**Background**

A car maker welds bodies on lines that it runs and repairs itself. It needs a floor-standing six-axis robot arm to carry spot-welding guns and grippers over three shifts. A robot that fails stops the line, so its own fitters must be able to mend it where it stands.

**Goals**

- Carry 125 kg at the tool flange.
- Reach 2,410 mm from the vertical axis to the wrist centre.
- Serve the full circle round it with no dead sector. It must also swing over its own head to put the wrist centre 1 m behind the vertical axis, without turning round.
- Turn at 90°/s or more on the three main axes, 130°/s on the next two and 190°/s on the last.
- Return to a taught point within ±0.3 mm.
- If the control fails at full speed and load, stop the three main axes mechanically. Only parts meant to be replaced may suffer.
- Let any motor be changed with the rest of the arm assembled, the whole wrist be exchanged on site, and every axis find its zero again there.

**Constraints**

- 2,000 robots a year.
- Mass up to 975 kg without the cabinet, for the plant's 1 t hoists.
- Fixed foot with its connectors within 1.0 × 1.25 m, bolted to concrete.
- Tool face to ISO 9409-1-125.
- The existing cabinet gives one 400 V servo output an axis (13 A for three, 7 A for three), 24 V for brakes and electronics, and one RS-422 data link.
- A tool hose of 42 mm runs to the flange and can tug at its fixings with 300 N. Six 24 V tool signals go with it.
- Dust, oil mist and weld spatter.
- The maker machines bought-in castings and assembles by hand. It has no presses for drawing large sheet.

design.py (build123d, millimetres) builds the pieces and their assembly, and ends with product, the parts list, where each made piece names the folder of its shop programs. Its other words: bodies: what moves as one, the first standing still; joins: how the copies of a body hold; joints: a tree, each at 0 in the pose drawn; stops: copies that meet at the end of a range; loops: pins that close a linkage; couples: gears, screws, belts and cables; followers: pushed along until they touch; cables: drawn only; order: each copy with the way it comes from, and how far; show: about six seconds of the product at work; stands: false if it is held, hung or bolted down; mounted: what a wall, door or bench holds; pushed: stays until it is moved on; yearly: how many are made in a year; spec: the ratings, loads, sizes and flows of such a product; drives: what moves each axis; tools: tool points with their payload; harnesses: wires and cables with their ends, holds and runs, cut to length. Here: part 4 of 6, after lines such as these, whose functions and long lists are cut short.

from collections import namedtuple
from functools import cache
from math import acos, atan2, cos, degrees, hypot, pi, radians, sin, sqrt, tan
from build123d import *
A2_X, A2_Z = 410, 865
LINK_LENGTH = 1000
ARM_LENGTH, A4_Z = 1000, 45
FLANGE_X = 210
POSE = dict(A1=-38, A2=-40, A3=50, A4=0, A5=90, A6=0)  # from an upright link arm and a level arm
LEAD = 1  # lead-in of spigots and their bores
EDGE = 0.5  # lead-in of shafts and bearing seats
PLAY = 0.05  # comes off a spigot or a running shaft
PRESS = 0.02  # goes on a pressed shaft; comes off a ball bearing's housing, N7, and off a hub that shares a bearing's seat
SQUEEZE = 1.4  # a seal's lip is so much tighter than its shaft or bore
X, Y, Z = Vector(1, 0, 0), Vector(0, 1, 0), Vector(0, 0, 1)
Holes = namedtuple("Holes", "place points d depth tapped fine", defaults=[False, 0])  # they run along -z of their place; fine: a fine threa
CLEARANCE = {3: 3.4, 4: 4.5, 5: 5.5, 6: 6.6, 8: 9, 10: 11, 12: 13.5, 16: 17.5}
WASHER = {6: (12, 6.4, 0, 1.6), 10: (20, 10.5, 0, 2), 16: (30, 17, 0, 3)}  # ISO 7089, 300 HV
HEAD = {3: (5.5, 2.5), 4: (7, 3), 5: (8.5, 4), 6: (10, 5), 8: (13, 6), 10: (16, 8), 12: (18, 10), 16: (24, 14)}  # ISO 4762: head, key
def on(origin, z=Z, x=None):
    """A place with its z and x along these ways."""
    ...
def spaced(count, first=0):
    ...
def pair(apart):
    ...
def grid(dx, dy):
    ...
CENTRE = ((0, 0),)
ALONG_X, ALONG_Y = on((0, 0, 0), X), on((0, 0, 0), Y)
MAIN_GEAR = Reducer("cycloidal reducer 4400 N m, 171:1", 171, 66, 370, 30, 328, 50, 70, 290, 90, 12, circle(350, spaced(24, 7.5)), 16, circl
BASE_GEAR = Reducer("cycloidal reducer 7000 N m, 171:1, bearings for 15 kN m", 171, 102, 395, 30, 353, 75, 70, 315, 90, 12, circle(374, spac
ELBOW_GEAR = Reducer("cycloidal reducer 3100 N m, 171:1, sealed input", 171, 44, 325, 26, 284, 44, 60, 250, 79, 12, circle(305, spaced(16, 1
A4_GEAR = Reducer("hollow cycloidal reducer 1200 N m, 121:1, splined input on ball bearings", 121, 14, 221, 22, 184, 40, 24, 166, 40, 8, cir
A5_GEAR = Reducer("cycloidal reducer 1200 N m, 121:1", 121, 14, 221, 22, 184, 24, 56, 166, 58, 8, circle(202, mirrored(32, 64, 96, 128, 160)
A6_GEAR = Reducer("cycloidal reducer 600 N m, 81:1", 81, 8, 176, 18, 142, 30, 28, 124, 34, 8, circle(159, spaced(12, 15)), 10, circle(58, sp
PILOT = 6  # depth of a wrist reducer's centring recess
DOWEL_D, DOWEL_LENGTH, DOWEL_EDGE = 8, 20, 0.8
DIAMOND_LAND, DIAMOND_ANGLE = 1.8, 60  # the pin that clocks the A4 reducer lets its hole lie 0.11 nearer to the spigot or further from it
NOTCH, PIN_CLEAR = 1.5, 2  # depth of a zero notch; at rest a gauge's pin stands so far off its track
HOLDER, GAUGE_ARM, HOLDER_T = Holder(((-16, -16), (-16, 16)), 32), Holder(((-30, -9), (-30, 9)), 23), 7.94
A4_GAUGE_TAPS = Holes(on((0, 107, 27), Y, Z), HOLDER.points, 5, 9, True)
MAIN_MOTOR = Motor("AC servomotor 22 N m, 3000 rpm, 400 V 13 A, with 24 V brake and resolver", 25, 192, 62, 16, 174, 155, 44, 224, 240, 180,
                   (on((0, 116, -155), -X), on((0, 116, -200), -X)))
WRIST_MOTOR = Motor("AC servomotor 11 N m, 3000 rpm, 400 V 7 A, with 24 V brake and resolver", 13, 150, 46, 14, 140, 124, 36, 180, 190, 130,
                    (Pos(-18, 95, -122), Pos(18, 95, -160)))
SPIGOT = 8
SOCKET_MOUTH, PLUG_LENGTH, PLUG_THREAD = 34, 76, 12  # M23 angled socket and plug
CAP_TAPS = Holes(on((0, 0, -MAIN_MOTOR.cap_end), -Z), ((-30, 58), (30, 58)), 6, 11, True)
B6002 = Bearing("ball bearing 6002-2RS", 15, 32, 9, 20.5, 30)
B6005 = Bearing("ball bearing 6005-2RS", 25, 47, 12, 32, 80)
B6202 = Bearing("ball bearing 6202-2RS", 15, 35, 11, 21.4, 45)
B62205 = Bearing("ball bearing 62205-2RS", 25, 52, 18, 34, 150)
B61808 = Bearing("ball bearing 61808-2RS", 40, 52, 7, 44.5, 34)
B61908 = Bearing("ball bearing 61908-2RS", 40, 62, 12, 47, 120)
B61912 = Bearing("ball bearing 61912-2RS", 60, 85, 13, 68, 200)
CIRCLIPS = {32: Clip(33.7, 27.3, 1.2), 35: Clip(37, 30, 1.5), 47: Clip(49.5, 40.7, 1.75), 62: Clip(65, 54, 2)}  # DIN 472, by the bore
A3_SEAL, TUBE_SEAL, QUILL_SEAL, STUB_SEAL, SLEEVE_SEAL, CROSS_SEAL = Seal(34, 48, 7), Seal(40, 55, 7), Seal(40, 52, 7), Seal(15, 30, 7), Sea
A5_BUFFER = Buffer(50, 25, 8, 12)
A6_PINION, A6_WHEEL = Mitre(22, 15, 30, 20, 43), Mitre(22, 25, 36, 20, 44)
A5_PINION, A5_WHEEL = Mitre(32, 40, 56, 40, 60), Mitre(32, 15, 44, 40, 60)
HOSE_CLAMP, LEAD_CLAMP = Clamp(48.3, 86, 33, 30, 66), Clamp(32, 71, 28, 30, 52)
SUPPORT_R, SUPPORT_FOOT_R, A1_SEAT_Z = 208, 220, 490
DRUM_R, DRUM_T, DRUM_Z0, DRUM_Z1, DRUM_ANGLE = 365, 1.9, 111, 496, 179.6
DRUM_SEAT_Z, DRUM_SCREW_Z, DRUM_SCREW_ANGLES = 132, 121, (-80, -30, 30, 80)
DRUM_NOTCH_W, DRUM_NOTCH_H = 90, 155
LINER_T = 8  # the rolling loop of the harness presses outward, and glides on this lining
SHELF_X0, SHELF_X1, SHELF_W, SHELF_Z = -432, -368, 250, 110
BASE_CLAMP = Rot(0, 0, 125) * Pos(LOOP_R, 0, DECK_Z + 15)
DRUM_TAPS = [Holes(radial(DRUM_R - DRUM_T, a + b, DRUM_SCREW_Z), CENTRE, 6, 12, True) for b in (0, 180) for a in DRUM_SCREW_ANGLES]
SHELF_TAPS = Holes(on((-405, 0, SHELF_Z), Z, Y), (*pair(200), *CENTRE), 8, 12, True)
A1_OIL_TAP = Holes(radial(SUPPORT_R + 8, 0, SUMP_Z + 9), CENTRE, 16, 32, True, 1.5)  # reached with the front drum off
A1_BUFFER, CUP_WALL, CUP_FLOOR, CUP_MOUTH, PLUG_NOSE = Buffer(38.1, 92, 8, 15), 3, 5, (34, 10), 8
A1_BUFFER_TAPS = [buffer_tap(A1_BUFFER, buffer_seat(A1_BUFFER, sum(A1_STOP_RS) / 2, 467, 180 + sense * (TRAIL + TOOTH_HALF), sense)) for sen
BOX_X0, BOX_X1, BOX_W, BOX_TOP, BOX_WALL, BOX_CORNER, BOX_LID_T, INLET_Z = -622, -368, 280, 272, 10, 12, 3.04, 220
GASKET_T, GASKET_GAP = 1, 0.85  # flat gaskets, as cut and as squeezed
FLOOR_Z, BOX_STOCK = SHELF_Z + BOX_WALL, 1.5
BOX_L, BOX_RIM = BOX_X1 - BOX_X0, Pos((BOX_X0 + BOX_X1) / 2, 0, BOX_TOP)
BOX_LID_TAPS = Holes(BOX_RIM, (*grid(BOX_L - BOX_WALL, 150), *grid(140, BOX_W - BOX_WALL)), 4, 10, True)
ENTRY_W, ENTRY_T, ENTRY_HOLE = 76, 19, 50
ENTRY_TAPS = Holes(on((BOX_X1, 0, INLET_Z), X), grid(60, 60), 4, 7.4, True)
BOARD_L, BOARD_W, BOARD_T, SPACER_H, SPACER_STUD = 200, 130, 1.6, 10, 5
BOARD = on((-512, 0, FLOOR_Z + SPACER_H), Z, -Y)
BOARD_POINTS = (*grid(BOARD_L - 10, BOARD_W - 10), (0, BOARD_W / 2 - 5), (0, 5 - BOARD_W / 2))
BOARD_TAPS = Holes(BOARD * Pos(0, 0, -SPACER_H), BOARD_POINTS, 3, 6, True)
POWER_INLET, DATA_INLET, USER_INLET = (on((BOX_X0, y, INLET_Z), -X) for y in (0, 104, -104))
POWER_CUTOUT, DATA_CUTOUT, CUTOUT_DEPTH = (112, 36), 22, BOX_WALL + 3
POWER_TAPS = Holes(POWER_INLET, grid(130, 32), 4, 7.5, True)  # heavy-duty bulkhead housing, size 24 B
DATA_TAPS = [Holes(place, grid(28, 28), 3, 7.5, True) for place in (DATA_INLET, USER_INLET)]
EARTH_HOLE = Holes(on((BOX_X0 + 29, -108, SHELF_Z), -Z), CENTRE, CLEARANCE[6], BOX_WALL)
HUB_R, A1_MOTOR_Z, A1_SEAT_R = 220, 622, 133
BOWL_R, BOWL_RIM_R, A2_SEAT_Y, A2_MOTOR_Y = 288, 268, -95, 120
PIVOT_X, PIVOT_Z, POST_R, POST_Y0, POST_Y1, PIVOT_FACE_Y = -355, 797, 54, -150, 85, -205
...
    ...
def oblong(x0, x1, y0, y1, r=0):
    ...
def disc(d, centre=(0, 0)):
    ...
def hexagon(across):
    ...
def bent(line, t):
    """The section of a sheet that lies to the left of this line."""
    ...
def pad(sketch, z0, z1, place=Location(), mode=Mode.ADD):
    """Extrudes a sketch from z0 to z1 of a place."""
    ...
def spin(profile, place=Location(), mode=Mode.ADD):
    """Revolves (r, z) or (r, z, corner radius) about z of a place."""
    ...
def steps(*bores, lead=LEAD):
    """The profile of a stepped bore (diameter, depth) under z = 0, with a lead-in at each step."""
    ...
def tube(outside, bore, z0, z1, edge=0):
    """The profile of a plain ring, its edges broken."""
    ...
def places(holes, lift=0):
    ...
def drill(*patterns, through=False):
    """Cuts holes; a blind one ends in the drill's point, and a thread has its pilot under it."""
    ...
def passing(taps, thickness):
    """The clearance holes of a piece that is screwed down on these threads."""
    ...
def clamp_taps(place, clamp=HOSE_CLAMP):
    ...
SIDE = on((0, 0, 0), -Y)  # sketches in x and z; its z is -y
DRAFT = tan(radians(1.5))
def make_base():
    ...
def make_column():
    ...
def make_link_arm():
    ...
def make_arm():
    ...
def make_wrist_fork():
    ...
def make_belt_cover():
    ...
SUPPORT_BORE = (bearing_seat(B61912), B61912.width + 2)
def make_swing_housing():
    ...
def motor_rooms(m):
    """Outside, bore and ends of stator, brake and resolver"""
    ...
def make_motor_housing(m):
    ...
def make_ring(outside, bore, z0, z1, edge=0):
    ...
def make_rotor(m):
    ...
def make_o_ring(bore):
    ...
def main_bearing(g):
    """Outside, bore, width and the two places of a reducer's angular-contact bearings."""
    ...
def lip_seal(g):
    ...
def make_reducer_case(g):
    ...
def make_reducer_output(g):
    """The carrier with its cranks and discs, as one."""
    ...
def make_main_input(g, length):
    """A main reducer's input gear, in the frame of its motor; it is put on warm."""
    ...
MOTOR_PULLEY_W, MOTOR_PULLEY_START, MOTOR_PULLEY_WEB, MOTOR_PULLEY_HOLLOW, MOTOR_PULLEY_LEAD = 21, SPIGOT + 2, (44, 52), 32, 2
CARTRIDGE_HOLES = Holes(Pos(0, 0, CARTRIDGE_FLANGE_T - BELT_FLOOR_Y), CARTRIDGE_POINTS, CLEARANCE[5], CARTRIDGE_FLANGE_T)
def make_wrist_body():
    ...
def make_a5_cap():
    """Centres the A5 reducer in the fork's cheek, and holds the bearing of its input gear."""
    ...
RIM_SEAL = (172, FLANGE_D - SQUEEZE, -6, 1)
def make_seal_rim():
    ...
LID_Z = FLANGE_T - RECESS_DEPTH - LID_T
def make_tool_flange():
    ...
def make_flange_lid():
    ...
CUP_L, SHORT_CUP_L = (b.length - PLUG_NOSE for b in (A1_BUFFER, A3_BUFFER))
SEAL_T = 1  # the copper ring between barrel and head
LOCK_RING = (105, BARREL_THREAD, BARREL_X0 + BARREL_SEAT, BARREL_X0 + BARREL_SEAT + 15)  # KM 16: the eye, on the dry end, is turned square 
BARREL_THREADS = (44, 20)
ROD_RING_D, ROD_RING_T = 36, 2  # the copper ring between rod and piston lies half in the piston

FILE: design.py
def barrel_profile():
    z0, z1, r, a = BARREL_X0 + SEAL_T, BARREL_X1 - SEAL_T, BARREL_THREAD / 2, BARREL_BORE / 2
    rear, front = ([(r - 1.5, 0), (r, 1.5), (r, n), (r - 1.5, n), (r - 1.5, n + 6), (BARREL_D / 2, n + 6)] for n in BARREL_THREADS)
    return [(x, z0 + z) for x, z in rear] + [(x, z1 - z) for x, z in front[::-1]] + [(a + LEAD, z1), (a, z1 - 3), (a, z0 + 3), (a + LEAD, z0)]


def make_barrel():
    with BuildPart() as barrel:
        spin(barrel_profile())
    return barrel.part


def make_lock_ring():
    outside, _, z0, z1 = LOCK_RING
    with BuildPart() as ring:
        spin(tube(*LOCK_RING, LEAD))
        for turn in spaced(4, 45):
            pad(oblong(outside / 2 - 3.5, outside, -4, 4), z0, z1, Rot(0, 0, turn), Mode.SUBTRACT)
    return ring.part


def barrel_socket(floor, outward):
    """The tapped bore for one end of the barrel, from its mouth to its floor."""
    r = BARREL_THREAD / 2
    return [(r, floor + outward * BARREL_SEAT), (r, floor + outward * 5), (r + 0.5, floor + outward * 5), (r + 0.5, floor)]


EYE_SHOULDER = BARREL_X0 - 13
VENT_TAP = Holes(on((-28, 0, EYE_SHOULDER), -Z), CENTRE, 5, BARREL_X0 - EYE_SHOULDER, True)  # the room behind the piston breathes here
EYE_TAPS = CRADLE_TAPS._replace(place=ALONG_X.inverse() * CRADLE_TAPS.place)


def eye_profile():
    r, top = EYE_D / 2, BARREL_X0 + BARREL_SEAT
    return [(0, -EYE_R), (r - 22, -EYE_R), (r, 22 - EYE_R), (r, top - 2), (r - 2, top), *barrel_socket(BARREL_X0, 1), (0, BARREL_X0)]


def make_cylinder_eye():
    with BuildPart() as eye:
        spin(eye_profile())
        for side in (1, -1):
            pad(oblong(side * EYE_W / 2, side * EYE_D, -EYE_D, EYE_D), -EYE_R, EYE_SHOULDER, mode=Mode.SUBTRACT)
            spin(steps((EYE_BORE, EYE_W)), on((side * EYE_W / 2, 0, 0), X * side), Mode.SUBTRACT)
        pad(oblong(EYE_TOP, EYE_D, -EYE_D, EYE_TOP_END + EYE_RUN_OUT_D / 2, EYE_RUN_OUT_D / 2), -EYE_R, EYE_R, ALONG_X, Mode.SUBTRACT)
        drill(VENT_TAP, through=True)
        drill(EYE_TAPS)
    return eye.part


GALLERY_D, GALLERY_X = 56, BARREL_X1 + 21
ROD_BUSH = (50, ROD_D, GALLERY_X, GALLERY_X + 25)
ROD_SEAL = (48, ROD_D - SQUEEZE, ROD_BUSH[3], ROD_BUSH[3] + 8)
ROD_WIPER = (50, ROD_D - SQUEEZE, HEAD_X1 - 7, HEAD_X1)
ROD_PASSAGE = ROD_D + 0.3
OIL_WAYS = [Holes(FILL_TAP.place, CENTRE, OIL_D, HEAD_TOP - 26), Holes(VESSEL_TAP.place, CENTRE, 11, OIL_X - HEAD_X0),
            *(Holes(port.place, CENTRE, 6, HEAD_X1 - OIL_X - 3) for port in (GAUGE_PORT, BURST_PORT))]


def head_casting(stock=0):
    half = [(HEAD_R, -HEAD_R, 30), (HEAD_R, 40, 30), (HEAD_TOP_R, 80, 30), (HEAD_TOP_R, HEAD_TOP + 10, 0)]
    section = ALONG_X * Pos(0, 0, OIL_X) * outline(half + [(-x, y, r) for x, y, r in half[::-1]])
    with BuildPart() as head:
        extrude(section, HEAD_X1 + stock - OIL_X, taper=1.5)
        extrude(-section, OIL_X - HEAD_X0 + stock, taper=1.5)
        split(bisect_by=Plane.XY.offset(HEAD_TOP + stock), keep=Keep.BOTTOM)
        split(bisect_by=Plane(Pos(HEAD_X1, 0, HEAD_TOP - HEAD_BEVEL) * Rot(0, HEAD_BEVEL_ANGLE, 0)), keep=Keep.BOTTOM)
    return head.part


def rod_guide():
    """Gallery, the guide bush's seat in the oil, the seat of the rod seal that the bush shuts in, and the wiper's seat."""
    a, gallery, bush, seal, wiper = ROD_PASSAGE / 2, GALLERY_D / 2, ROD_BUSH[0] / 2, ROD_SEAL[0] / 2, ROD_WIPER[0] / 2
    return [(gallery, BARREL_X1), (gallery, GALLERY_X), (bush + EDGE, GALLERY_X), (bush, GALLERY_X + LEAD), (bush, ROD_BUSH[3]),
            (seal + EDGE, ROD_SEAL[2]), (seal, ROD_SEAL[2] + LEAD), (seal, ROD_SEAL[3]), (a, ROD_SEAL[3]), (a, ROD_WIPER[2]), (wiper, ROD_WIPER[2]), (wiper, HEAD_X1 - EDGE), (wiper + EDGE, HEAD_X1)]


def make_cylinder_head():
    with BuildPart() as head:
        add(head_casting())
        spin([(0, HEAD_X0), *barrel_socket(BARREL_X1, -1), *rod_guide(), (0, HEAD_X1)], ALONG_X, Mode.SUBTRACT)
        drill(VESSEL_TAP, FILL_TAP, GAUGE_PORT, BURST_PORT, GUARD_TAPS)
        for way in OIL_WAYS:
            drill(way)
    return head.part


def rod_profile(more=0):
    r, t = (ROD_D - PLAY) / 2 + more, ROD_THREAD / 2
    end = [(t - 1.5, -ROD_THREAD_L), (t, 1.5 - ROD_THREAD_L), (t, -5), (t - 1.5, -5), (t - 1.5, 0), (r - LEAD - more, 0), (r, 3 + 3 * more)]
    return [(0, -ROD_THREAD_L), *end, *((x, ROD_LENGTH - z) for x, z in end[::-1]), (0, ROD_LENGTH + ROD_THREAD_L)]


def make_piston_rod():
    with BuildPart() as rod:  # it runs without a bellows
        spin(rod_profile())
    return rod.part


PISTON_SEAL = (BARREL_BORE + SQUEEZE, 54, -22, -14)
GUIDE_RING, GUIDE_RING_ZS = (BARREL_BORE - PLAY, BARREL_BORE - 3.1, 0, 6), (-32, -10)
PISTON_GROOVES = sorted([PISTON_SEAL[1:], *((GUIDE_RING[1], z, z + GUIDE_RING[3]) for z in GUIDE_RING_ZS)], key=lambda groove: groove[1])
PISTON_HOLES = Holes(on((0, 0, -PISTON_L), -Z), pair(46), 6, 8)  # for a pin spanner


def piston_profile():
    body = tube(BARREL_BORE - 0.5, 0, -PISTON_L, 0, LEAD)
    r, ring, floor = body[1][0], ROD_RING_D / 2 + 2 * PLAY, -ROD_RING_T / 2
    grooves = [p for d, z0, z1 in PISTON_GROOVES for p in ((r, z0), (d / 2, z0), (d / 2, z1), (r, z1))]
    return [*body[:2], *grooves, *body[2:4], (ring, 0), (ring, floor), (ROD_THREAD / 2, floor), (ROD_THREAD / 2, -PISTON_L)]


def make_piston():
    with BuildPart() as piston:
        spin(piston_profile())
        drill(PISTON_HOLES)
    return piston.part


PIVOT_COLLAR = PIVOT_FACE_Y - LINK_MID - EYE_W / 2 - 0.2
PIVOT_ENDS = (4 - PIVOT_DEPTH, PIVOT_COLLAR + EYE_W + 0.4)
PIVOT_TAPS = [Holes(on((0, 0, z), way), CENTRE, 12, 25, True) for z, way in zip(PIVOT_ENDS, (-Z, Z))]


def pivot_pin_profile():
    (z0, z1), r = PIVOT_ENDS, (PIVOT_D - PLAY) / 2
    return [(0, z0), (r - LEAD, z0), (r, z0 + LEAD), (r, 0), (27, 0), (27, PIVOT_COLLAR), (r, PIVOT_COLLAR), (r, z1 - LEAD), (r - LEAD, z1), (0, z1)]


def make_pivot_pin():
    with BuildPart() as pin:
        spin(pivot_pin_profile())
        drill(*PIVOT_TAPS)
    return pin.part


ROD_CLIP = (43, 33, -CLEVIS_W - 2.5, -CLEVIS_W - 1)  # DIN 471 for a shaft of 35


def rod_pin_profile():
    """It slides through the rod end and the far lug, f7, and is tight only in the lug under its head."""
    r, tight, lug, (_, groove, z0, z1) = ROD_PIN_D / 2 - PRESS, ROD_PIN_D / 2 + PRESS, (CLEVIS_GAP - CLEVIS_W) / 2, ROD_CLIP
    return [(0, z0 - 4), (r - LEAD, z0 - 4), (r, z0 - 3), (r, z0 - 0.1), (groove / 2, z0 - 0.1), (groove / 2, z1), (r, z1), (r, lug), (tight, lug + 2), (tight, 0), (21.5, 0), (21.5, 4), (20.5, 5), (0, 5)]


def make_rod_pin():
    with BuildPart() as pin:
        spin(rod_pin_profile())
    return pin.part


def make_rod_end():
    half = CLEVIS_GAP / 2 - 1
    with BuildPart() as end:
        spin(tube(76, 0, -half, half, 3), ALONG_X)
        spin([(0, -ROD_END_L), (20, -ROD_END_L), (20, -42), (19, -40), (19, -20), (0, -20)])
        pad(disc(ROD_PIN_D), -half, half, ALONG_X, Mode.SUBTRACT)
        pad(disc(ROD_THREAD), -ROD_END_L, ROD_THREAD_L + 3 - ROD_END_L, mode=Mode.SUBTRACT)
    return end.part


def make_accumulator():
    r, z0, z1 = VESSEL_D / 2, VESSEL_NECK, VESSEL_NECK + VESSEL_LENGTH
    with BuildPart() as vessel:
        spin([(0, -18), (10, -18), (10, 0), (24, 0), (24, z0, 8), (r, z0 + 8, 60), (r, z1 - 110), (r + 1, z1 - 108), (r, z1 - 106), (r, z1 - VESSEL_CAP, VESSEL_DOME_R), (14, z1 - VESSEL_CAP), (14, z1), (0, z1)])
    return vessel.part


# ================================================================ drum, connector box, sheet and section
def half_shell(r, t, z0, notch):
    with BuildPart() as shell:
        revolve(Rot(0, 0, -DRUM_ANGLE / 2) * (Plane.XZ * oblong(r - t, r, z0, DRUM_Z1)), Axis.Z, DRUM_ANGLE)
        if notch:
            angle = degrees(DRUM_NOTCH_W / DRUM_R)
            revolve(Rot(0, 0, -angle / 2) * (Plane.XZ * oblong(r - t - 3, r + 3, DRUM_Z0, DRUM_Z0 + DRUM_NOTCH_H)), Axis.Z, angle, mode=Mode.SUBTRACT)
    return shell.part


def make_drum_liner(notch):
    return half_shell(DRUM_R - DRUM_T, LINER_T, DRUM_SEAT_Z + 2, notch)


def drum_half(notch):
    with BuildPart() as half:
        add(half_shell(DRUM_R, DRUM_T, DRUM_Z0, notch))
        drill(*(passing(h, DRUM_T)._replace(depth=DRUM_T + 1) for h in DRUM_TAPS[:len(DRUM_SCREW_ANGLES)]), through=True)
    return half.part


def make_front_drum():
    return drum_half(False)


def make_rear_drum():
    return drum_half(True)


def box_outline(ends=0, sides=0, corner=BOX_CORNER):
    """The box's plan, drawn in at its ends and sides."""
    return [(x, y, corner) for x, y in grid(BOX_L - 2 * ends, BOX_W - 2 * sides)]

def box_casting(stock=BOX_STOCK):
    height = BOX_TOP - SHELF_Z
    with BuildPart() as box:
        loft([BOX_RIM * Pos(0, 0, z) * outline(box_outline(-stock - (z + height) * DRAFT, -z * DRAFT)) for z in (-height - stock, stock)])
        loft([BOX_RIM * Pos(0, 0, z) * outline(box_outline(*[BOX_WALL - z * DRAFT] * 2, BOX_CORNER / 2)) for z in (BOX_WALL - height, stock)], mode=Mode.SUBTRACT)
        fillet(box.edges().filter_by_position(Axis.Z, FLOOR_Z - 0.01, FLOOR_Z + 0.01), 4)
    return box.part


def power_cutout():
    a, b = POWER_CUTOUT
    return oblong(-a / 2, a / 2, -b / 2, b / 2, 3.5)


def make_connector_box():
    with BuildPart() as box:
        add(box_casting())
        pad(oblong(-BOX_L / 2, BOX_L / 2, -BOX_W, BOX_W), SHELF_Z - BOX_TOP, 0, BOX_RIM, Mode.INTERSECT)  # its ends, sole and rim are milled flat
        pad(power_cutout(), -CUTOUT_DEPTH, 0, POWER_INLET, Mode.SUBTRACT)
        drill(passing(SHELF_TAPS, BOX_WALL), EARTH_HOLE, Holes(ENTRY_TAPS.place, CENTRE, ENTRY_HOLE, CUTOUT_DEPTH), *(Holes(h.place, CENTRE, DATA_CUTOUT, CUTOUT_DEPTH) for h in DATA_TAPS), through=True)
        drill(BOX_LID_TAPS, BOARD_TAPS, POWER_TAPS, ENTRY_TAPS, *DATA_TAPS)
    return box.part


def box_lid_outline():
    return outline(box_outline()) - [disc(CLEARANCE[4], p) for p in BOX_LID_TAPS.points]


def make_box_lid():
    with BuildPart() as lid:
        pad(box_lid_outline(), 0, BOX_LID_T)
    return lid.part


Gasket = namedtuple("Gasket", "outside inside taps")
BOX_GASKET = Gasket(box_outline(-EDGE, -EDGE), box_outline(BOX_WALL + EDGE, BOX_WALL + EDGE, BOX_CORNER / 2), BOX_LID_TAPS)
COVER_GASKET = Gasket(*([(CROSS_X / 2 + x, y, r - 0.1) for x, y in grid(2 * r - CROSS_X, 2 * r)] for r in (BELT_CASE_R - 1.5, BELT_ROOM_R + 1)), COVER_TAPS)


def make_gasket(g):
    with BuildPart() as gasket:
        pad(outline(g.outside) - outline(g.inside), 0, GASKET_T)
        drill(passing(g.taps._replace(place=Location()), GASKET_T), through=True)
    return gasket.part


def make_motor_guard():
    (_, top), (side, _), _ = PLUG_GUARD_LINE
    with BuildPart() as guard:
        pad(bent(PLUG_GUARD_LINE, PLUG_GUARD_T), -PLUG_GUARD_W / 2, PLUG_GUARD_W / 2, ALONG_X)
        pad(disc(40, (0, 102)), top, top + PLUG_GUARD_T, mode=Mode.SUBTRACT)
        pad(oblong(-22, 22, top - 116, top - 46, 22), -side - PLUG_GUARD_T, -side, SIDE, Mode.SUBTRACT)
        drill(passing(CAP_TAPS._replace(place=A1_MOTOR * CAP_TAPS.place), PLUG_GUARD_T), through=True)
    return guard.part


def cradle_slots(width):
    for place in places(CRADLE_TAPS):
        pad(oblong(-width / 2, width / 2, -CRADLE_SLIDE - width / 2, CRADLE_SLIDE + width / 2, width / 2), 0, CRADLE_T + GUARD_T, place, Mode.SUBTRACT)


def make_accumulator_cradle():
    with BuildPart() as cradle:
        pad(bent(CRADLE_LINE, CRADLE_T), -CRADLE_W / 2, CRADLE_W / 2, SIDE)
        pad(disc(2 * CRADLE_R), -CRADLE_T, CRADLE_T, CRADLE_SEAT, Mode.SUBTRACT)
        cradle_slots(CRADLE_SLOT_W)
    return cradle.part


def make_cradle_lining():
    r, half = CRADLE_R, CRADLE_T / 2
    section = oblong(r - LINING_BACK, r + LINING_DEPTH, -half - LINING_SIDE, half + LINING_SIDE, 1) - oblong(r, r + LINING_DEPTH, -half, half)
    with BuildPart() as lining:
        revolve(Rot(0, 0, 180 - LINING_WRAP / 2) * (Plane.XZ * section), Axis.Z, LINING_WRAP)
    return lining.part


def make_guard_pad():
    with BuildPart() as bumper:
        spin([(0, -GUARD_PAD_H), (GUARD_PAD_TIP_D / 2, -GUARD_PAD_H), (GUARD_PAD_D / 2, 0), (0, 0)])
    return bumper.part


def make_accumulator_guard():
    with BuildPart() as guard:
        pad(bent(GUARD_LINE, GUARD_T), -GUARD_W / 2, GUARD_W / 2, SIDE)
        drill(passing(GUARD_TAPS, GUARD_T), passing(FILL_TAP, GUARD_T)._replace(d=24), through=True)
        cradle_slots(CLEARANCE[CRADLE_TAPS.d])
    return guard.part


ELBOW_CLAMP_HOLES = Holes(ELBOW_CLAMP, pair(HOSE_CLAMP.apart), CLEARANCE[6], ELBOW_BRACKET_T)
TOOL_CLAMP_HOLES = Holes(TOOL_CLAMP, pair(HOSE_CLAMP.apart), CLEARANCE[6], TOOL_T)
RAIL_CLAMP_TAPS = clamp_taps(RAIL_CLAMP, LEAD_CLAMP)
RIVET_NUT_HOLES = [Holes(h.place, h.points, RIVET_NUT_D, RAIL_WALL) for h in (RAIL_CLAMP_TAPS, JUNCTION_TAPS)]


def make_elbow_bracket():
    z = ELBOW_CLAMP.position.Z
    with BuildPart() as bracket:
        pad(bent(ELBOW_BRACKET_LINE, ELBOW_BRACKET_T), z - ELBOW_BRACKET_W / 2, z + ELBOW_BRACKET_W / 2)
        drill(passing(ELBOW_BRACKET_TAPS, ELBOW_BRACKET_T), ELBOW_CLAMP_HOLES, through=True)
    return bracket.part


def make_tool_plate():
    with BuildPart() as plate:
        pad(bent(TOOL_PLATE_LINE, TOOL_T), -TOOL_ARM_W / 2, TOOL_ARM_W / 2, SIDE)
        pad(disc(FLANGE_D + 10), 0, TOOL_T)
        pad(oblong(-30, 46, -60, 32, 8), -TOOL_T, 0, VALVE_ARM)
        pad(disc(RECESS_D), 0, TOOL_T, mode=Mode.SUBTRACT)
        drill(TOOL_PLATE_HOLES, TOOL_CLAMP_HOLES, VALVE_ARM_TAPS, through=True)
    return plate.part


def make_valve_arm():
    with BuildPart() as arm:
        pad(bent(VALVE_ARM_LINE, VALVE_ARM_T), -VALVE_ARM_W / 2, VALVE_ARM_W / 2, SIDE)
        drill(passing(VALVE_ARM_TAPS._replace(place=Location()), VALVE_ARM_T), Holes(VALVE, CENTRE, VALVE_NOSE + 0.5, VALVE_ARM_T), through=True)
    return arm.part


def make_hose_rail():
    with BuildPart() as rail:
        with BuildSketch(on((RAIL_X0, 0, RAIL_H / 2), X)):
            Rectangle(RAIL_W, RAIL_H)
            Rectangle(RAIL_W - 2 * RAIL_WALL, RAIL_H - 2 * RAIL_WALL, mode=Mode.SUBTRACT)
        extrude(amount=RAIL_X1 - RAIL_X0)
        drill(RAIL_HEAD_HOLES, RAIL_HOLES, through=True)
        for place in (place for holes in RIVET_NUT_HOLES for place in places(holes)):
            spin(steps((RIVET_NUT_D, RAIL_WALL), lead=EDGE), place, Mode.SUBTRACT)
    return rail.part


def block_holes(height):
    """Counterbores, their holes, and the threads for the rail."""
    points = RAIL_BLOCK_TAPS[0].points
    return (Holes(on((0, 0, height + 3), Z, Y), points, 15, height + 3 - BLOCK_SEAT), Holes(on((0, 0, BLOCK_SEAT), Z, Y), points, CLEARANCE[8], BLOCK_SEAT),
            Holes(Pos(0, 0, height) * Rot(0, RAIL_SLOPE, 0), BLOCK_POINTS, 6, 14, True))


def make_rail_block(height):
    a = BLOCK_L / 2
    rise = a * tan(radians(RAIL_SLOPE))
    sinks, holes, taps = block_holes(height)
    with BuildPart() as block:
        pad(outline([(-a, 0), (a, 0), (a, height - rise), (-a, height + rise)]), -BLOCK_W / 2, BLOCK_W / 2, SIDE)
        drill(sinks, through=True)
        drill(holes, through=True)
        drill(taps)
    return block.part


def make_resolver_board():
    with BuildPart() as board:
        with BuildSketch():
            Rectangle(BOARD_L, BOARD_W)
            with Locations(*BOARD_POINTS):
                Circle(1.6, mode=Mode.SUBTRACT)
        extrude(amount=BOARD_T)
    return board.part


# ================================================================ standard parts
@cache
def make_screw(d, length):
    head, key = HEAD[d]
    with BuildPart() as screw:  # ISO 4762
        spin([(0, -length), (d / 2 - 0.4, -length), (d / 2, 0.4 - length), (d / 2, 0), (head / 2, 0), (head / 2, 0.9 * d), (head / 2 - 0.1 * d, d), (0, d)])
        with BuildSketch(Plane.XY.offset(d)):
            RegularPolygon(key / 2, 6, major_radius=False)
        extrude(amount=-0.55 * d, mode=Mode.SUBTRACT)
    return screw.part


# Screw-in fittings: thread, its pitch and length, then width and height of each step above the seat; the first of several is the hexagon
OIL_PLUG, NIPPLE, GREASE_RELIEF = (16, 1.5, 12, (22, 5)), (10, 1, 5.5, (11, 4), (4.5, 4), (6.5, 3)), (10, 1, 5.5, (11, 5), (7, 3))
GAUGE, MANOMETER, BREATHER = (10, 1.5, 7.5, (17, 4), (24, 9)), (10, 1, 10, (14, 6), (40, 20)), (5, 0.8, 5, (8, 4), (7, 4))
BURST_PLUG = (10, 1, 10, (17, 8), (14, 6))


@cache
def make_fitting(sizes):
    d, _, length, *tiers = sizes
    with BuildPart() as fitting:
        spin(tube(d, 0, -length, 1, EDGE))
        z = 0
        for across, height in tiers:
            if z == 0 and len(tiers) > 1:
                pad(hexagon(across), 0, height)
            else:
                spin([(0, z), (across / 2, z), (across / 2, z + height, height / 6), (0, z + height)])
            z += height
        if len(tiers) == 1:
            pad(hexagon(d / 2), z - 6, z, mode=Mode.SUBTRACT)
    return fitting.part


@cache
def make_zero_gauge(holder):
    tip = PIN_CLEAR - holder.reach
    with BuildPart() as gauge:
        add(make_fitting(GAUGE))
        spin([(0, tip), (1.5, tip + 2), (1.5, 0), (0, 0)])
    return gauge.part


def make_seal(s):
    return make_ring(s.outside + 0.3, s.shaft - min(SQUEEZE, s.width / 3), 0, s.width)


def make_bore_clip(bore):
    clip = CIRCLIPS[bore]
    return make_circlip(clip.groove, clip.inside, 0, clip.t)


def ball_row(b, play=0):
    """The balls and their cage, as one with the inner ring."""
    return tube(b.inner + (b.outside - b.inner) / 2 + 2 * play, b.inner - 1, b.width / 4 - play, 3 * b.width / 4 + play)


@cache
def make_inner_ring(b):
    with BuildPart() as ring:
        spin(tube(b.inner, b.bore, 0, b.width))
        spin(ball_row(b))
    return ring.part


@cache
def make_outer_ring(b):
    with BuildPart() as ring:
        spin(tube(b.outside, b.inner + 2 * PLAY, 0, b.width, 0.3))
        spin(ball_row(b, PLAY), mode=Mode.SUBTRACT)
    return ring.part


@cache
def make_circlip(outside, bore, z0, z1):
    with BuildPart() as clip:
        spin(tube(outside, bore, z0, z1))
        pad(oblong(0, outside, -3, 3), z0, z1, mode=Mode.SUBTRACT)
    return clip.part


def make_diamond_pin():
    """Its round half is pressed in; the other half bears on two lands, which look along y."""
    r, shank, half, lean = DOWEL_D / 2, (DOWEL_D + PRESS) / 2, DOWEL_LENGTH / 2, tan(radians(DIAMOND_ANGLE / 2))
    tip = (sqrt(DOWEL_D ** 2 - DIAMOND_LAND ** 2) + DIAMOND_LAND / lean) / 2
    with BuildPart() as pin:
        spin([(0, -half), (shank - DOWEL_EDGE, -half), (shank, DOWEL_EDGE - half), (shank, 0), (r, 0), (r, half - DOWEL_EDGE), (r - DOWEL_EDGE, half), (0, half)])
        pad(disc(2 * DOWEL_D) - outline([(tip * lean, 0), (0, tip), (-tip * lean, 0), (0, -tip)]), 0, half, mode=Mode.SUBTRACT)
    return pin.part


@cache
def make_clamp_half(c):
    with BuildPart() as half:
        pad(oblong(-c.length / 2, c.length / 2, -c.width / 2, c.width / 2, 4), 0, c.half)
        pad(disc(c.bore, (0, c.half)), -c.width, c.width, SIDE, Mode.SUBTRACT)
        drill(Holes(Pos(0, 0, c.half), pair(c.apart), CLEARANCE[6], c.half), through=True)
    return half.part


@cache
def make_spacer():
    with BuildPart() as spacer:
        with BuildSketch():
            RegularPolygon(2.75, 6, major_radius=False)
        extrude(amount=SPACER_H)
        pad(disc(3), -SPACER_STUD, 0)
        pad(disc(3), 2, SPACER_H, mode=Mode.SUBTRACT)
    return spacer.part


INLET_T, INLET_DEPTH = 4, 24


def make_cable_entry():
    with BuildPart() as entry:  # its insert's thirteen holes are drawn as one
        pad(oblong(-ENTRY_W / 2, ENTRY_W / 2, -ENTRY_W / 2, ENTRY_W / 2, 8) - disc(LOOP_D), 0, ENTRY_T)
        drill(passing(ENTRY_TAPS._replace(place=Location()), ENTRY_T), through=True)
    return entry.part


def make_power_inlet():
    a, b = (size / 2 - 0.5 for size in POWER_CUTOUT)
    with BuildPart() as inlet:
        pad(oblong(-71, 71, -22, 22, 4), 0, INLET_T)
        pad(oblong(-a, a, -b, b, 3), -INLET_DEPTH, 29)
        pad(oblong(3 - a, a - 3, 3 - b, b - 3, 2), 12, 29, mode=Mode.SUBTRACT)
        drill(passing(POWER_TAPS._replace(place=Location()), INLET_T), through=True)
    return inlet.part


@cache
def make_signal_inlet():
    with BuildPart() as inlet:
        pad(oblong(-18, 18, -18, 18, 3), 0, INLET_T)
        spin([(0, -INLET_DEPTH), (10.5, -INLET_DEPTH), (10.5, 0), (11.5, 0), (11.5, 24), (9.5, 24), (9.5, 10), (0, 10)])
        drill(passing(DATA_TAPS[0]._replace(place=Location()), INLET_T), through=True)
    return inlet.part


@cache
def make_plug():
    with BuildPart() as plug:  # M23, keyed
        spin([(11.5, 0), (14, 0), (14, 20), (12.5, 22), (13.5, 24), (13.5, 56), (10.5, 60), (10.5, PLUG_LENGTH - 2), (9, PLUG_LENGTH), (0, PLUG_LENGTH), (0, PLUG_THREAD + 2), (11.5, PLUG_THREAD + 2)])
    return plug.part


JUNCTION_L, JUNCTION_W, JUNCTION_H = 90, 72, 62


def make_junction_box():
    with BuildPart() as box:
        pad(oblong(-64, 64, -20, 20, 6), 0, INLET_T)
        pad(oblong(-JUNCTION_L / 2, JUNCTION_L / 2, -JUNCTION_W / 2, JUNCTION_W / 2, 8), 0, JUNCTION_H)
        drill(passing(JUNCTION_TAPS._replace(place=Location()), INLET_T), through=True)
    return box.part


def make_valve():
    with BuildPart() as valve:
        spin([(0, -18), (VALVE_NOSE / 2, -18), (VALVE_NOSE / 2, 0), (21, 0), (21, 62, 3), (13, 62), (13, 84), (7, 88), (7, 100), (0, 100)])
    return valve.part


NUT_M6, NOZZLE_NUT = (6, 10, 5.2), (VALVE_NOSE, 30, 10)  # thread, across flats, height


@cache
def make_nut(d, across, height, insert=0):
    with BuildPart() as nut:
        pad(hexagon(across), 0, height)
        pad(disc(0.9 * across), 0, height + insert)
        pad(disc(d), 0, height + insert, mode=Mode.SUBTRACT)
    return nut.part


@cache
def make_rivet_nut():
    r, bulge = RIVET_NUT_D / 2, -RAIL_WALL - 1.5
    with BuildPart() as nut:  # as it is set
        spin([(3.8, 0), (r + EDGE, 0), (r, -EDGE), (r, -RAIL_WALL), (r + 1.5, -RAIL_WALL), (r + 1.5, bulge), (r, bulge), (r, -RIVET_NUT_L), (3, -RIVET_NUT_L), (3, -5), (3.8, -5)])
    return nut.part


@cache
def make_core_cap():
    r = CORE_HOLE_D / 2 + 4 * PRESS
    with BuildPart() as cap:
        spin([(0, 3), (r + 5.5, 3, 2), (r + 5.5, 0), (r, 0), (r, -9), (r - 1, -10), (r - 2.5, -10), (r - 2.5, 0), (0, 0)])
    return cap.part


# ================================================================ places
COLUMN = Rot(0, 0, 180)
BASE = COLUMN * Rot(0, 0, -POSE["A1"])
LINK = COLUMN * Pos(A2_X, 0, A2_Z) * Rot(0, POSE["A2"] - 90, 0)
ARM = LINK * Pos(LINK_LENGTH, 0, 0) * Rot(0, 90 + POSE["A3"], 0)
FORK = ARM * Pos(ARM_LENGTH, 0, A4_Z) * Rot(POSE["A4"], 0, 0)
SWING = FORK * Rot(0, POSE["A5"], 0)
FLANGE = SWING * Rot(POSE["A6"], 0, 0)
TOOL = FLANGE * TOOL_PLATE


def at(frame, x=0, y=0, z=0):
    return list((frame * Pos(x, y, z)).position)


def way(frame, v=Z):
    return list((frame * Pos(v)).position - frame.position)


ROD_PIN = (COLUMN.inverse() * LINK * Pos(CRANK[0], LINK_MID, CRANK[1])).position
CYLINDER = COLUMN * Pos(PIVOT_X, LINK_MID, PIVOT_Z) * Rot(0, -degrees(atan2(ROD_PIN.Z - PIVOT_Z, ROD_PIN.X - PIVOT_X)), 0)
BARREL = CYLINDER * ALONG_X
EYE_TO_EYE = hypot(ROD_PIN.X - PIVOT_X, ROD_PIN.Z - PIVOT_Z)
PISTON_X = EYE_TO_EYE - ROD_END_L - ROD_LENGTH
ROD = BARREL * Pos(0, 0, PISTON_X)
PISTON = ROD * Pos(0, 0, -ROD_RING_T / 2)
PIVOT_WASHERS = [COLUMN * PIVOT_SCREW_HOLE.place, COLUMN * PIVOT_SEAT * Pos(0, 0, PIVOT_ENDS[1])]
WASHER_T = 4

# each axis: its reducer, and where case and output stand
GEARS = dict(A1=BASE_GEAR, A2=MAIN_GEAR, A3=ELBOW_GEAR, A4=A4_GEAR, A5=A5_GEAR, A6=A6_GEAR)
CASE = dict(A1=BASE * Pos(0, 0, A1_SEAT_Z), A2=COLUMN * A2_SEAT, A3=ARM * A3_SEAT, A4=ARM * A4_SEAT, A5=SWING * A5_SEAT, A6=SWING * A6_SEAT)
OUTPUT = dict(A1=COLUMN * Pos(0, 0, A1_SEAT_Z), A2=LINK * on((0, A2_SEAT_Y, 0), -Y), A3=LINK * Pos(LINK_LENGTH, 0, 0) * A3_SEAT,
              A4=FORK * on((A4_SEAT_X - ARM_LENGTH, 0, 0), X), A5=FORK * A5_SEAT, A6=FLANGE * A6_SEAT)
BIG_MOTORS = [COLUMN * A1_MOTOR, COLUMN * A2_MOTOR, ARM * A3_MOTOR]
SMALL_MOTORS = [ARM * place for place in WRIST_MOTORS]
PLUGS = [place * socket * Pos(0, 0, SOCKET_MOUTH - PLUG_THREAD) for m, motors in ((MAIN_MOTOR, BIG_MOTORS), (WRIST_MOTOR, SMALL_MOTORS)) for place in motors for socket in m.sockets]

SHAFTS = ARM * A4_AXIS
NECK_AXIS, HAND_AXIS = CROSSES = [FORK * place for place in CROSS_AXES]
SLEEVES = [NECK_AXIS, SWING * CROSS_AXES[1]]
PINION_AXIS = SWING * ALONG_X
BEVEL_APEX = FORK * on((CROSS_X, 0, 0), -X)
WHEEL_AXIS = FORK * on((CROSS_X, 0, 0), Y)
A4_PULLEY, A5_PULLEY = (ARM * on((x, 0, A4_Z), -X) for x in (BULKHEAD_X, A5_PULLEY_X))
INNER_PULLEYS = [place * Pos(0, 0, INNER_PULLEY_Y) for place in SLEEVES]
OUTER_PULLEYS = [place * Pos(0, 0, OUTER_PULLEY_Y) for place in CROSSES]
# the arm's pulleys have two rims; each wrist belt runs between a rim behind it on one pulley and a rim before it on the other
BEHIND, BEFORE = PULLEY_BOSS + PULLEY_BEAD, PULLEY_L - PULLEY_STEP
RIMS = [*((name, place, z) for name, place in (("Pulley 40-1", A4_PULLEY), ("Pulley 25-1", A5_PULLEY)) for z in (BEHIND, BEFORE)),
        *zip(("Pulley 25-2", "Pulley 25-3", "Pulley 15-1", "Pulley 15-2"), INNER_PULLEYS + OUTER_PULLEYS, (BEHIND, BEFORE) * 2)]
IDLERS = [FORK * IDLER * Pos(0, 0, z) for z in (0, IDLER_L)]
KEYED = [*((SHAFTS, s) for s in (A4_TUBE, A5_TUBE, QUILL, STUB_SHAFT)), *((p, SLEEVE) for p in SLEEVES), *((p, CROSS_SHAFT) for p in CROSSES), (PINION_AXIS, PINION_SHAFT)]
BEARINGS = {B6002: [SHAFTS * Pos(0, 0, x) for x in STUB_BEARING_XS],
            B6005: [*(place * Pos(0, 0, z) for place in CROSSES for z in (A6_WHEEL.back, CARTRIDGE_FLANGE_T - BELT_FLOOR_Y - B6005.width)), A4_PULLEY * Pos(0, 0, PULLEY_L - B6005.width)],
            B62205: [place * Pos(0, 0, IDLER_FOOT) for place in IDLERS],
            B6202: [WHEEL_AXIS * Pos(0, 0, A5_WHEEL.back), PINION_AXIS * Pos(0, 0, PINION_BEARING_XS[1]), *(place * Pos(0, 0, PULLEY_L - B6202.width) for place in (A5_PULLEY, *INNER_PULLEYS)),
                    PINION_AXIS * Pos(0, 0, PINION_BEARING_XS[0]), FORK * ALONG_Y * Pos(0, 0, CHEEK_Y0 - PILOT)],  # the first five have circlips
            B61808: [SHAFTS * Pos(0, 0, QUILL.shoulders[0] - B61808.width)],
            B61908: [SHAFTS * on((0, 0, A4_TUBE.shoulders[0]), -Z), *(SHAFTS * Pos(0, 0, s.shoulders[1]) for s in (A4_TUBE, QUILL))],
            B61912: [HAND_AXIS * Pos(0, 0, -SWING_FAR_Y - SUPPORT_BORE[1])]}
CAMS = [ARM * place * Pos(0, -CAM_THROW) for place in places(CAM_TAPS)]
WRIST_BODY = SHAFTS * Pos(0, 0, ARM_FRONT_X)
TOOL_FLANGE = FLANGE * on((FLANGE_X - FLANGE_T, 0, 0), X)
SEAL_RIM = PINION_AXIS * Pos(0, 0, HAND_X1)
CORE_CAPS = [*(LINK * on((x, LINK_Y0, 0), -Y) for x in CORE_HOLE_XS), ARM * ARM_CAP * Pos(0, 0, 1), *(ARM * place for place in BELT_WINDOWS)]
OIL_PLUGS = [COLUMN * A2_OIL_TAPS[0].place, WRIST_BODY * A4_OIL_TAP.place, FORK * FORK_OIL_TAP.place, SWING * SWING_OIL_TAP.place, COLUMN * A2_OIL_TAPS[1].place, BASE * A1_OIL_TAP.place]
DOWELS = [ARM * places(NECK_DOWEL_HOLE)[0], FORK * places(A5_DOWEL_HOLE, -A5_DOWEL_HOLE.depth)[0]]
# each axis's gauge: its body, its holder's screws, and the names of holder and gauge
GAUGE_MOUNTS = dict(A1=("column", COLUMN, A1_GAUGE_TAPS, "Gauge holder-1", "Zero gauge-1"), A4=("arm", CASE["A4"], A4_GAUGE_TAPS, "Gauge holder-2", "Zero gauge-2"),
                    A6=("swing", SWING, A6_GAUGE_TAPS, "Gauge holder-3", "Zero gauge-3"), A2=("column", COLUMN, A2_GAUGE_TAPS, "Gauge arm-1", "Short zero gauge-1"),
                    A3=("arm", ARM, A3_GAUGE_TAPS, "Gauge arm-2", "Short zero gauge-2"), A5=("fork", FORK, A5_GAUGE_TAPS, "Gauge arm-3", "Short zero gauge-3"))
HOLDERS = {axis: frame * taps.place for axis, (_, frame, taps, _, _) in GAUGE_MOUNTS.items()}
GAUGES = {axis: place * (Rot(180, 0, 0) if axis in ("A2", "A3") else Pos(0, 0, HOLDER_T)) for axis, place in HOLDERS.items()}
# two crush cups each for A1, A2 and A3; those of A3 are short
CUPS = [frame * tap.place for frame, taps in ((BASE, A1_BUFFER_TAPS), (COLUMN, A2_BUFFER_TAPS), (ARM, A3_BUFFER_TAPS)) for tap in taps]
CUP_BODIES, CUP_LENGTHS = ["base"] * 2 + ["column"] * 2 + ["arm"] * 2, [CUP_L] * 4 + [SHORT_CUP_L] * 2
CUP_NAMES = [*(f"Crush cup-{n}" for n in range(1, 5)), "Short crush cup-1", "Short crush cup-2"]
BUFFERS = {"A5 buffer": (A5_BUFFER, [FORK * tap.place for tap in A5_BUFFER_TAPS])}

CLAMPS = [BASE * BASE_CLAMP, COLUMN * UNDER_CLAMP, COLUMN * PLATE_CLAMP, LINK * LINK_CLAMPS[0], ARM * ELBOW_CLAMP]
CLAMP_BODIES = ["base", "column", "column", "link", "arm"]
CLAMP_HALVES = [(f"{piece}-{2 * n + 1}", f"{piece}-{2 * n + 2}") for piece, count in (("Loop clamp", 2), ("Conduit clamp", 2), ("Elbow clamp", 1)) for n in range(count)]


def halves(place, clamp):
    return [place, place * Pos(0, 0, 2 * clamp.half) * Rot(180, 0, 0)]


def heads(frame, holes, lift=0):
    return [frame * p for p in places(holes, lift)]


def case_heads(axis):
    return [CASE[axis] * Pos(x, y, GEARS[axis].flange_t) for x, y in GEARS[axis].case_points]


def motor_heads(place, m):
    return [place * on((x, y, -m.flange_t), -Z) for x, y in m.points]


def nuts(frame, holes, lift=0):
    return [p * Rot(180, 0, 0) for p in heads(frame, holes, -holes.depth - lift)]


def on_washers(d, seats):
    return [p * Pos(0, 0, WASHER[d][3]) for p in seats]


OUTPUT_WASHERS = [heads(LINK, holes) for holes in (A2_OUT_HOLES, A3_OUT_HOLES)]
MOTOR_WASHERS = [motor_heads(p, WRIST_MOTOR) for p in SMALL_MOTORS]
WRIST_WASHERS = [heads(WRIST_BODY, BODY_HOLES), heads(FORK, A5_OUT_HOLES)]  # with them, 40 kN of preload put 180 MPa on the castings
CRADLE_WASHERS = heads(CYLINDER, CRADLE_TAPS, CRADLE_T + GUARD_T)
CONTACT_WASHER = (11, 6.4, 0, 0.7)  # they earth the drum's halves on their masked seats
DRUM_WASHERS = [heads(BASE, h, DRUM_T)[0] for h in DRUM_TAPS]
EARTH_LUG = nuts(BASE, EARTH_HOLE, NUT_M6[2])[0]
LOCK_NUTS = [*nuts(ARM, ELBOW_CLAMP_HOLES), *nuts(TOOL, TOOL_CLAMP_HOLES), EARTH_LUG * Pos(0, 0, 1)]

# Every bolted joint: body, thread, length, and where the heads sit. The screws are class 12.9, tightened by torque and set with thread locker,
# The faces of the reducers' outputs, of the wrist body on the arm, of the A6 gauge's holder and of the box's sole get anaerobic sealant,
# as does the bearing cap.
BOLTED = {
    "A1 case": ("base", 12, 50, case_heads("A1")),
    "A1 output": ("column", 16, 70, heads(COLUMN, A1_OUT_HOLES)),
    "A2 case": ("column", 12, 50, case_heads("A2")),
    "A2 output": ("link", 16, 60, on_washers(16, OUTPUT_WASHERS[0])),
    "A3 case": ("arm", 12, 50, case_heads("A3")),
    "A3 output": ("link", 16, 60, on_washers(16, OUTPUT_WASHERS[1])),
    "wrist body": ("arm", 10, 40, on_washers(10, WRIST_WASHERS[0])),
    "A4 case": ("arm", 8, 35, case_heads("A4")),
    "A4 output": ("fork", 10, 100, heads(FORK, A4_OUT_TAPS, A4_GEAR.out_z + A4_GEAR.back)),
    "A5 case": ("swing", 8, 35, case_heads("A5")),
    "A5 output": ("fork", 10, 40, on_washers(10, WRIST_WASHERS[1])),
    "A6 case": ("swing", 8, 35, case_heads("A6")),
    "A6 output": ("flange", 10, 30, heads(TOOL_FLANGE, FLANGE_HOLES)),
    **{f"A{k} motor": (body, 12, 35, motor_heads(p, MAIN_MOTOR)) for k, body, p in zip((1, 2, 3), ("column", "column", "arm"), BIG_MOTORS)},
    **{f"A{k} motor": ("arm", 10, 35, on_washers(10, seats)) for k, seats in zip((4, 5, 6), MOTOR_WASHERS)},
    **{f"A{k} pulley": (f"A{k} rotor", 8, 25, [p * Pos(0, 0, MOTOR_PULLEY_WEB[1])]) for k, p in zip((4, 5), SMALL_MOTORS)},
    **{f"cartridge {k}": ("fork", 5, 14, heads(p, CARTRIDGE_HOLES)) for k, p in enumerate(CROSSES, 1)},
    "idlers": ("fork", 5, 65, heads(IDLERS[1], IDLER_HOLE)),
    "belt cover": ("fork", 5, 25, heads(FORK, COVER_TAPS, GASKET_GAP + COVER_HOLES.depth)),
    "tension cams": ("arm", 6, 25, heads(ARM, CAM_TAPS, CAM_H)),
    **{f"{axis} gauge": (body, 5, 16, heads(frame, taps, HOLDER_T)) for axis, (body, frame, taps, _, _) in GAUGE_MOUNTS.items()},
    **{f"crush cup {k}": (body, A1_BUFFER.thread, 20, [p * Pos(0, 0, CUP_FLOOR)]) for k, (body, p) in enumerate(zip(CUP_BODIES, CUPS), 1)},
    "pivot pin": ("column", 12, 250, [PIVOT_WASHERS[0] * Pos(0, 0, WASHER_T)]),
    "cylinder eye": ("column", 12, 25, [PIVOT_WASHERS[1] * Pos(0, 0, WASHER_T)]),
    "accumulator guard": ("cylinder", 6, 12, heads(CYLINDER, GUARD_TAPS, GUARD_T)),
    "accumulator cradle": ("cylinder", 6, 16, on_washers(6, CRADLE_WASHERS)),
    "plug guard": ("column", 6, 12, heads(BIG_MOTORS[0], CAP_TAPS, PLUG_GUARD_T)),
    **{f"drum {k}": ("base", 6, 12, [p * Pos(0, 0, CONTACT_WASHER[3])]) for k, p in enumerate(DRUM_WASHERS)},
    "box": ("base", 8, 20, heads(BASE, SHELF_TAPS, BOX_WALL)),
    "earth stud": ("base", 6, 30, heads(BASE, EARTH_HOLE)),
    "box lid": ("base", 4, 12, heads(BASE, BOX_LID_TAPS, GASKET_GAP + BOX_LID_T)),
    "cable entry": ("base", 4, 25, heads(BASE, ENTRY_TAPS, ENTRY_T)),
    "board": ("base", 3, 8, heads(BASE, BOARD_TAPS, SPACER_H + BOARD_T)),
    "power inlet": ("base", 4, 10, heads(BASE, POWER_TAPS, INLET_T)),
    "signal inlets": ("base", 3, 10, [p for h in DATA_TAPS for p in heads(BASE, h, INLET_T)]),
    **{f"clamp {k}": (body, 6, 80 if body == "arm" else 75, heads(p, clamp_taps(Location()), 2 * HOSE_CLAMP.half)) for k, (body, p) in enumerate(zip(CLAMP_BODIES, CLAMPS), 1)},
    "lead clamp": ("arm", 6, 65, heads(ARM, clamp_taps(ARM_CLAMP, LEAD_CLAMP), 2 * LEAD_CLAMP.half)),
    "rail clamp": ("arm", 6, 70, heads(ARM * RAIL, RAIL_CLAMP_TAPS, 2 * LEAD_CLAMP.half)),
    "tool clamp": ("flange", 6, 80, heads(TOOL, TOOL_CLAMP_HOLES, 2 * HOSE_CLAMP.half)),
    "elbow bracket": ("arm", 8, 16, heads(ARM, ELBOW_BRACKET_TAPS, ELBOW_BRACKET_T)),
    "rail blocks": ("arm", 8, 25, [p for h in RAIL_BLOCK_TAPS for p in heads(ARM, h, BLOCK_SEAT)]),
    "rail": ("arm", 6, 12, heads(ARM * RAIL, RAIL_HOLES)),
    "junction box": ("arm", 6, 16, heads(ARM * RAIL, JUNCTION_TAPS, INLET_T)),
    "tool plate": ("flange", 10, 16, heads(TOOL, TOOL_PLATE_HOLES)),
    "valve arm": ("flange", 4, 10, heads(TOOL, VALVE_ARM_TAPS, VALVE_ARM_T)),
}
SCREW_SIZES = sorted({joint[1:3] for joint in BOLTED.values()})
TOOL_HOSE_D, LOOP_D, ELBOW_LOOP_D = 42, 42, 33.7


def screws_of(d, length):
    return [p * make_screw(d, length) for joint in BOLTED.values() if joint[1:3] == (d, length) for p in joint[3]]


def gear_bearings(axis):
    outside, bore, width, zs = main_bearing(GEARS[axis])
    return [CASE[axis] * Pos(0, 0, z) * make_ring(outside, bore, 0, width) for z in zs]


def gear_seal(axis):
    return CASE[axis] * make_ring(*lip_seal(GEARS[axis]))


def gear_o_ring(axis):
    return CASE[axis] * Pos(0, 0, -4) * make_o_ring(GEARS[axis].body_d - 5)


if __name__ == "__main__":
    assembly = Compound(children=[
        BASE * make_base(),  # Base-1
        BASE * make_front_drum(),  # Front drum-1
        BASE * Rot(0, 0, 180) * make_rear_drum(),  # Rear drum-1
        BASE * make_drum_liner(False),  # Front liner-1
        BASE * Rot(0, 0, 180) * make_drum_liner(True),  # Rear liner-1
        BASE * make_connector_box(),  # Connector box-1
        BASE * BOX_RIM * make_gasket(BOX_GASKET),  # Box gasket-1
        BASE * BOX_RIM * Pos(0, 0, GASKET_GAP) * make_box_lid(),  # Box lid-1
        BASE * ENTRY_TAPS.place * make_cable_entry(),  # Cable entry-1
        BASE * BOARD * make_resolver_board(),  # Resolver board-1
        *[p * make_spacer() for p in heads(BASE, BOARD_TAPS)],  # Spacer
        BASE * POWER_INLET * make_power_inlet(),  # Power inlet-1
        *[BASE * h.place * make_signal_inlet() for h in DATA_TAPS],  # Signal inlet
        COLUMN * make_column(),  # Column-1
        COLUMN * make_motor_guard(),  # Motor guard-1
        LINK * make_link_arm(),  # Link arm-1
        ARM * make_arm(),  # Arm-1
        WRIST_BODY * make_wrist_body(),  # Wrist body-1
        FORK * make_wrist_fork(),  # Wrist fork-1
        FORK * COVER_TAPS.place * make_gasket(COVER_GASKET),  # Cover gasket-1
        FORK * COVER_TAPS.place * Pos(0, 0, GASKET_GAP) * make_belt_cover(),  # Belt cover-1
        FORK * ALONG_Y * make_a5_cap(),  # A5 cap-1
        SWING * make_swing_housing(),  # Swing housing-1
        SEAL_RIM * make_seal_rim(),  # Seal rim-1
        SEAL_RIM * make_ring(RIM_SEAL[0] + 0.4, *RIM_SEAL[1:]),  # Flange seal-1
        TOOL_FLANGE * make_tool_flange(),  # Tool flange-1
        TOOL_FLANGE * Pos(0, 0, LID_Z) * make_flange_lid(),  # Flange lid-1

        *[p * make_motor_housing(MAIN_MOTOR) for p in BIG_MOTORS],  # Main motor housing
        *[p * make_ring(*motor_rooms(MAIN_MOTOR)[0]) for p in BIG_MOTORS],  # Main motor stator
        *[p * make_ring(*motor_rooms(MAIN_MOTOR)[1]) for p in BIG_MOTORS],  # Main motor brake
        *[p * make_ring(*motor_rooms(MAIN_MOTOR)[2]) for p in BIG_MOTORS],  # Main motor resolver
        *[p * Pos(0, 0, SPIGOT / 2) * make_o_ring(MAIN_MOTOR.spigot_d - 5) for p in BIG_MOTORS],  # Main motor O-ring
        *[p * make_rotor(MAIN_MOTOR) for p in BIG_MOTORS],  # Main motor rotor
        *[p * make_motor_housing(WRIST_MOTOR) for p in SMALL_MOTORS],  # Wrist motor housing
        *[p * make_ring(*motor_rooms(WRIST_MOTOR)[0]) for p in SMALL_MOTORS],  # Wrist motor stator
        *[p * make_ring(*motor_rooms(WRIST_MOTOR)[1]) for p in SMALL_MOTORS],  # Wrist motor brake
        *[p * make_ring(*motor_rooms(WRIST_MOTOR)[2]) for p in SMALL_MOTORS],  # Wrist motor resolver
        *[p * make_rotor(WRIST_MOTOR) for p in SMALL_MOTORS],  # Wrist motor rotor
        *[p * make_plug() for p in PLUGS],  # Motor plug

        CASE["A1"] * make_reducer_case(BASE_GEAR),  # A1 reducer case-1
        OUTPUT["A1"] * make_reducer_output(BASE_GEAR),  # A1 reducer output-1
        *gear_bearings("A1"),  # A1 reducer bearing
        gear_seal("A1"),  # A1 reducer seal-1
        gear_o_ring("A1"),  # A1 reducer O-ring-1
        BIG_MOTORS[0] * make_main_input(BASE_GEAR, A1_MOTOR_Z - A1_SEAT_Z + BASE_GEAR.back),  # A1 input gear-1
        CASE["A2"] * make_reducer_case(MAIN_GEAR),  # Main reducer case-1
        OUTPUT["A2"] * make_reducer_output(MAIN_GEAR),  # Main reducer output-1
        *gear_bearings("A2"),  # Main reducer bearing
        gear_seal("A2"),  # Main reducer seal-1
        gear_o_ring("A2"),  # Main reducer O-ring-1
        BIG_MOTORS[1] * make_main_input(MAIN_GEAR, A2_MOTOR_Y - LINK_FACE_Y - 10),  # A2 input gear-1
        CASE["A3"] * make_reducer_case(ELBOW_GEAR),  # A3 reducer case-1
        OUTPUT["A3"] * make_reducer_output(ELBOW_GEAR),  # A3 reducer output-1
        *gear_bearings("A3"),  # A3 reducer bearing
        gear_seal("A3"),  # A3 reducer seal-1
        gear_o_ring("A3"),  # A3 reducer O-ring-1
        CASE["A3"] * Pos(0, 0, -ELBOW_GEAR.back - A3_SEAL.width) * make_seal(A3_SEAL),  # A3 input seal-1
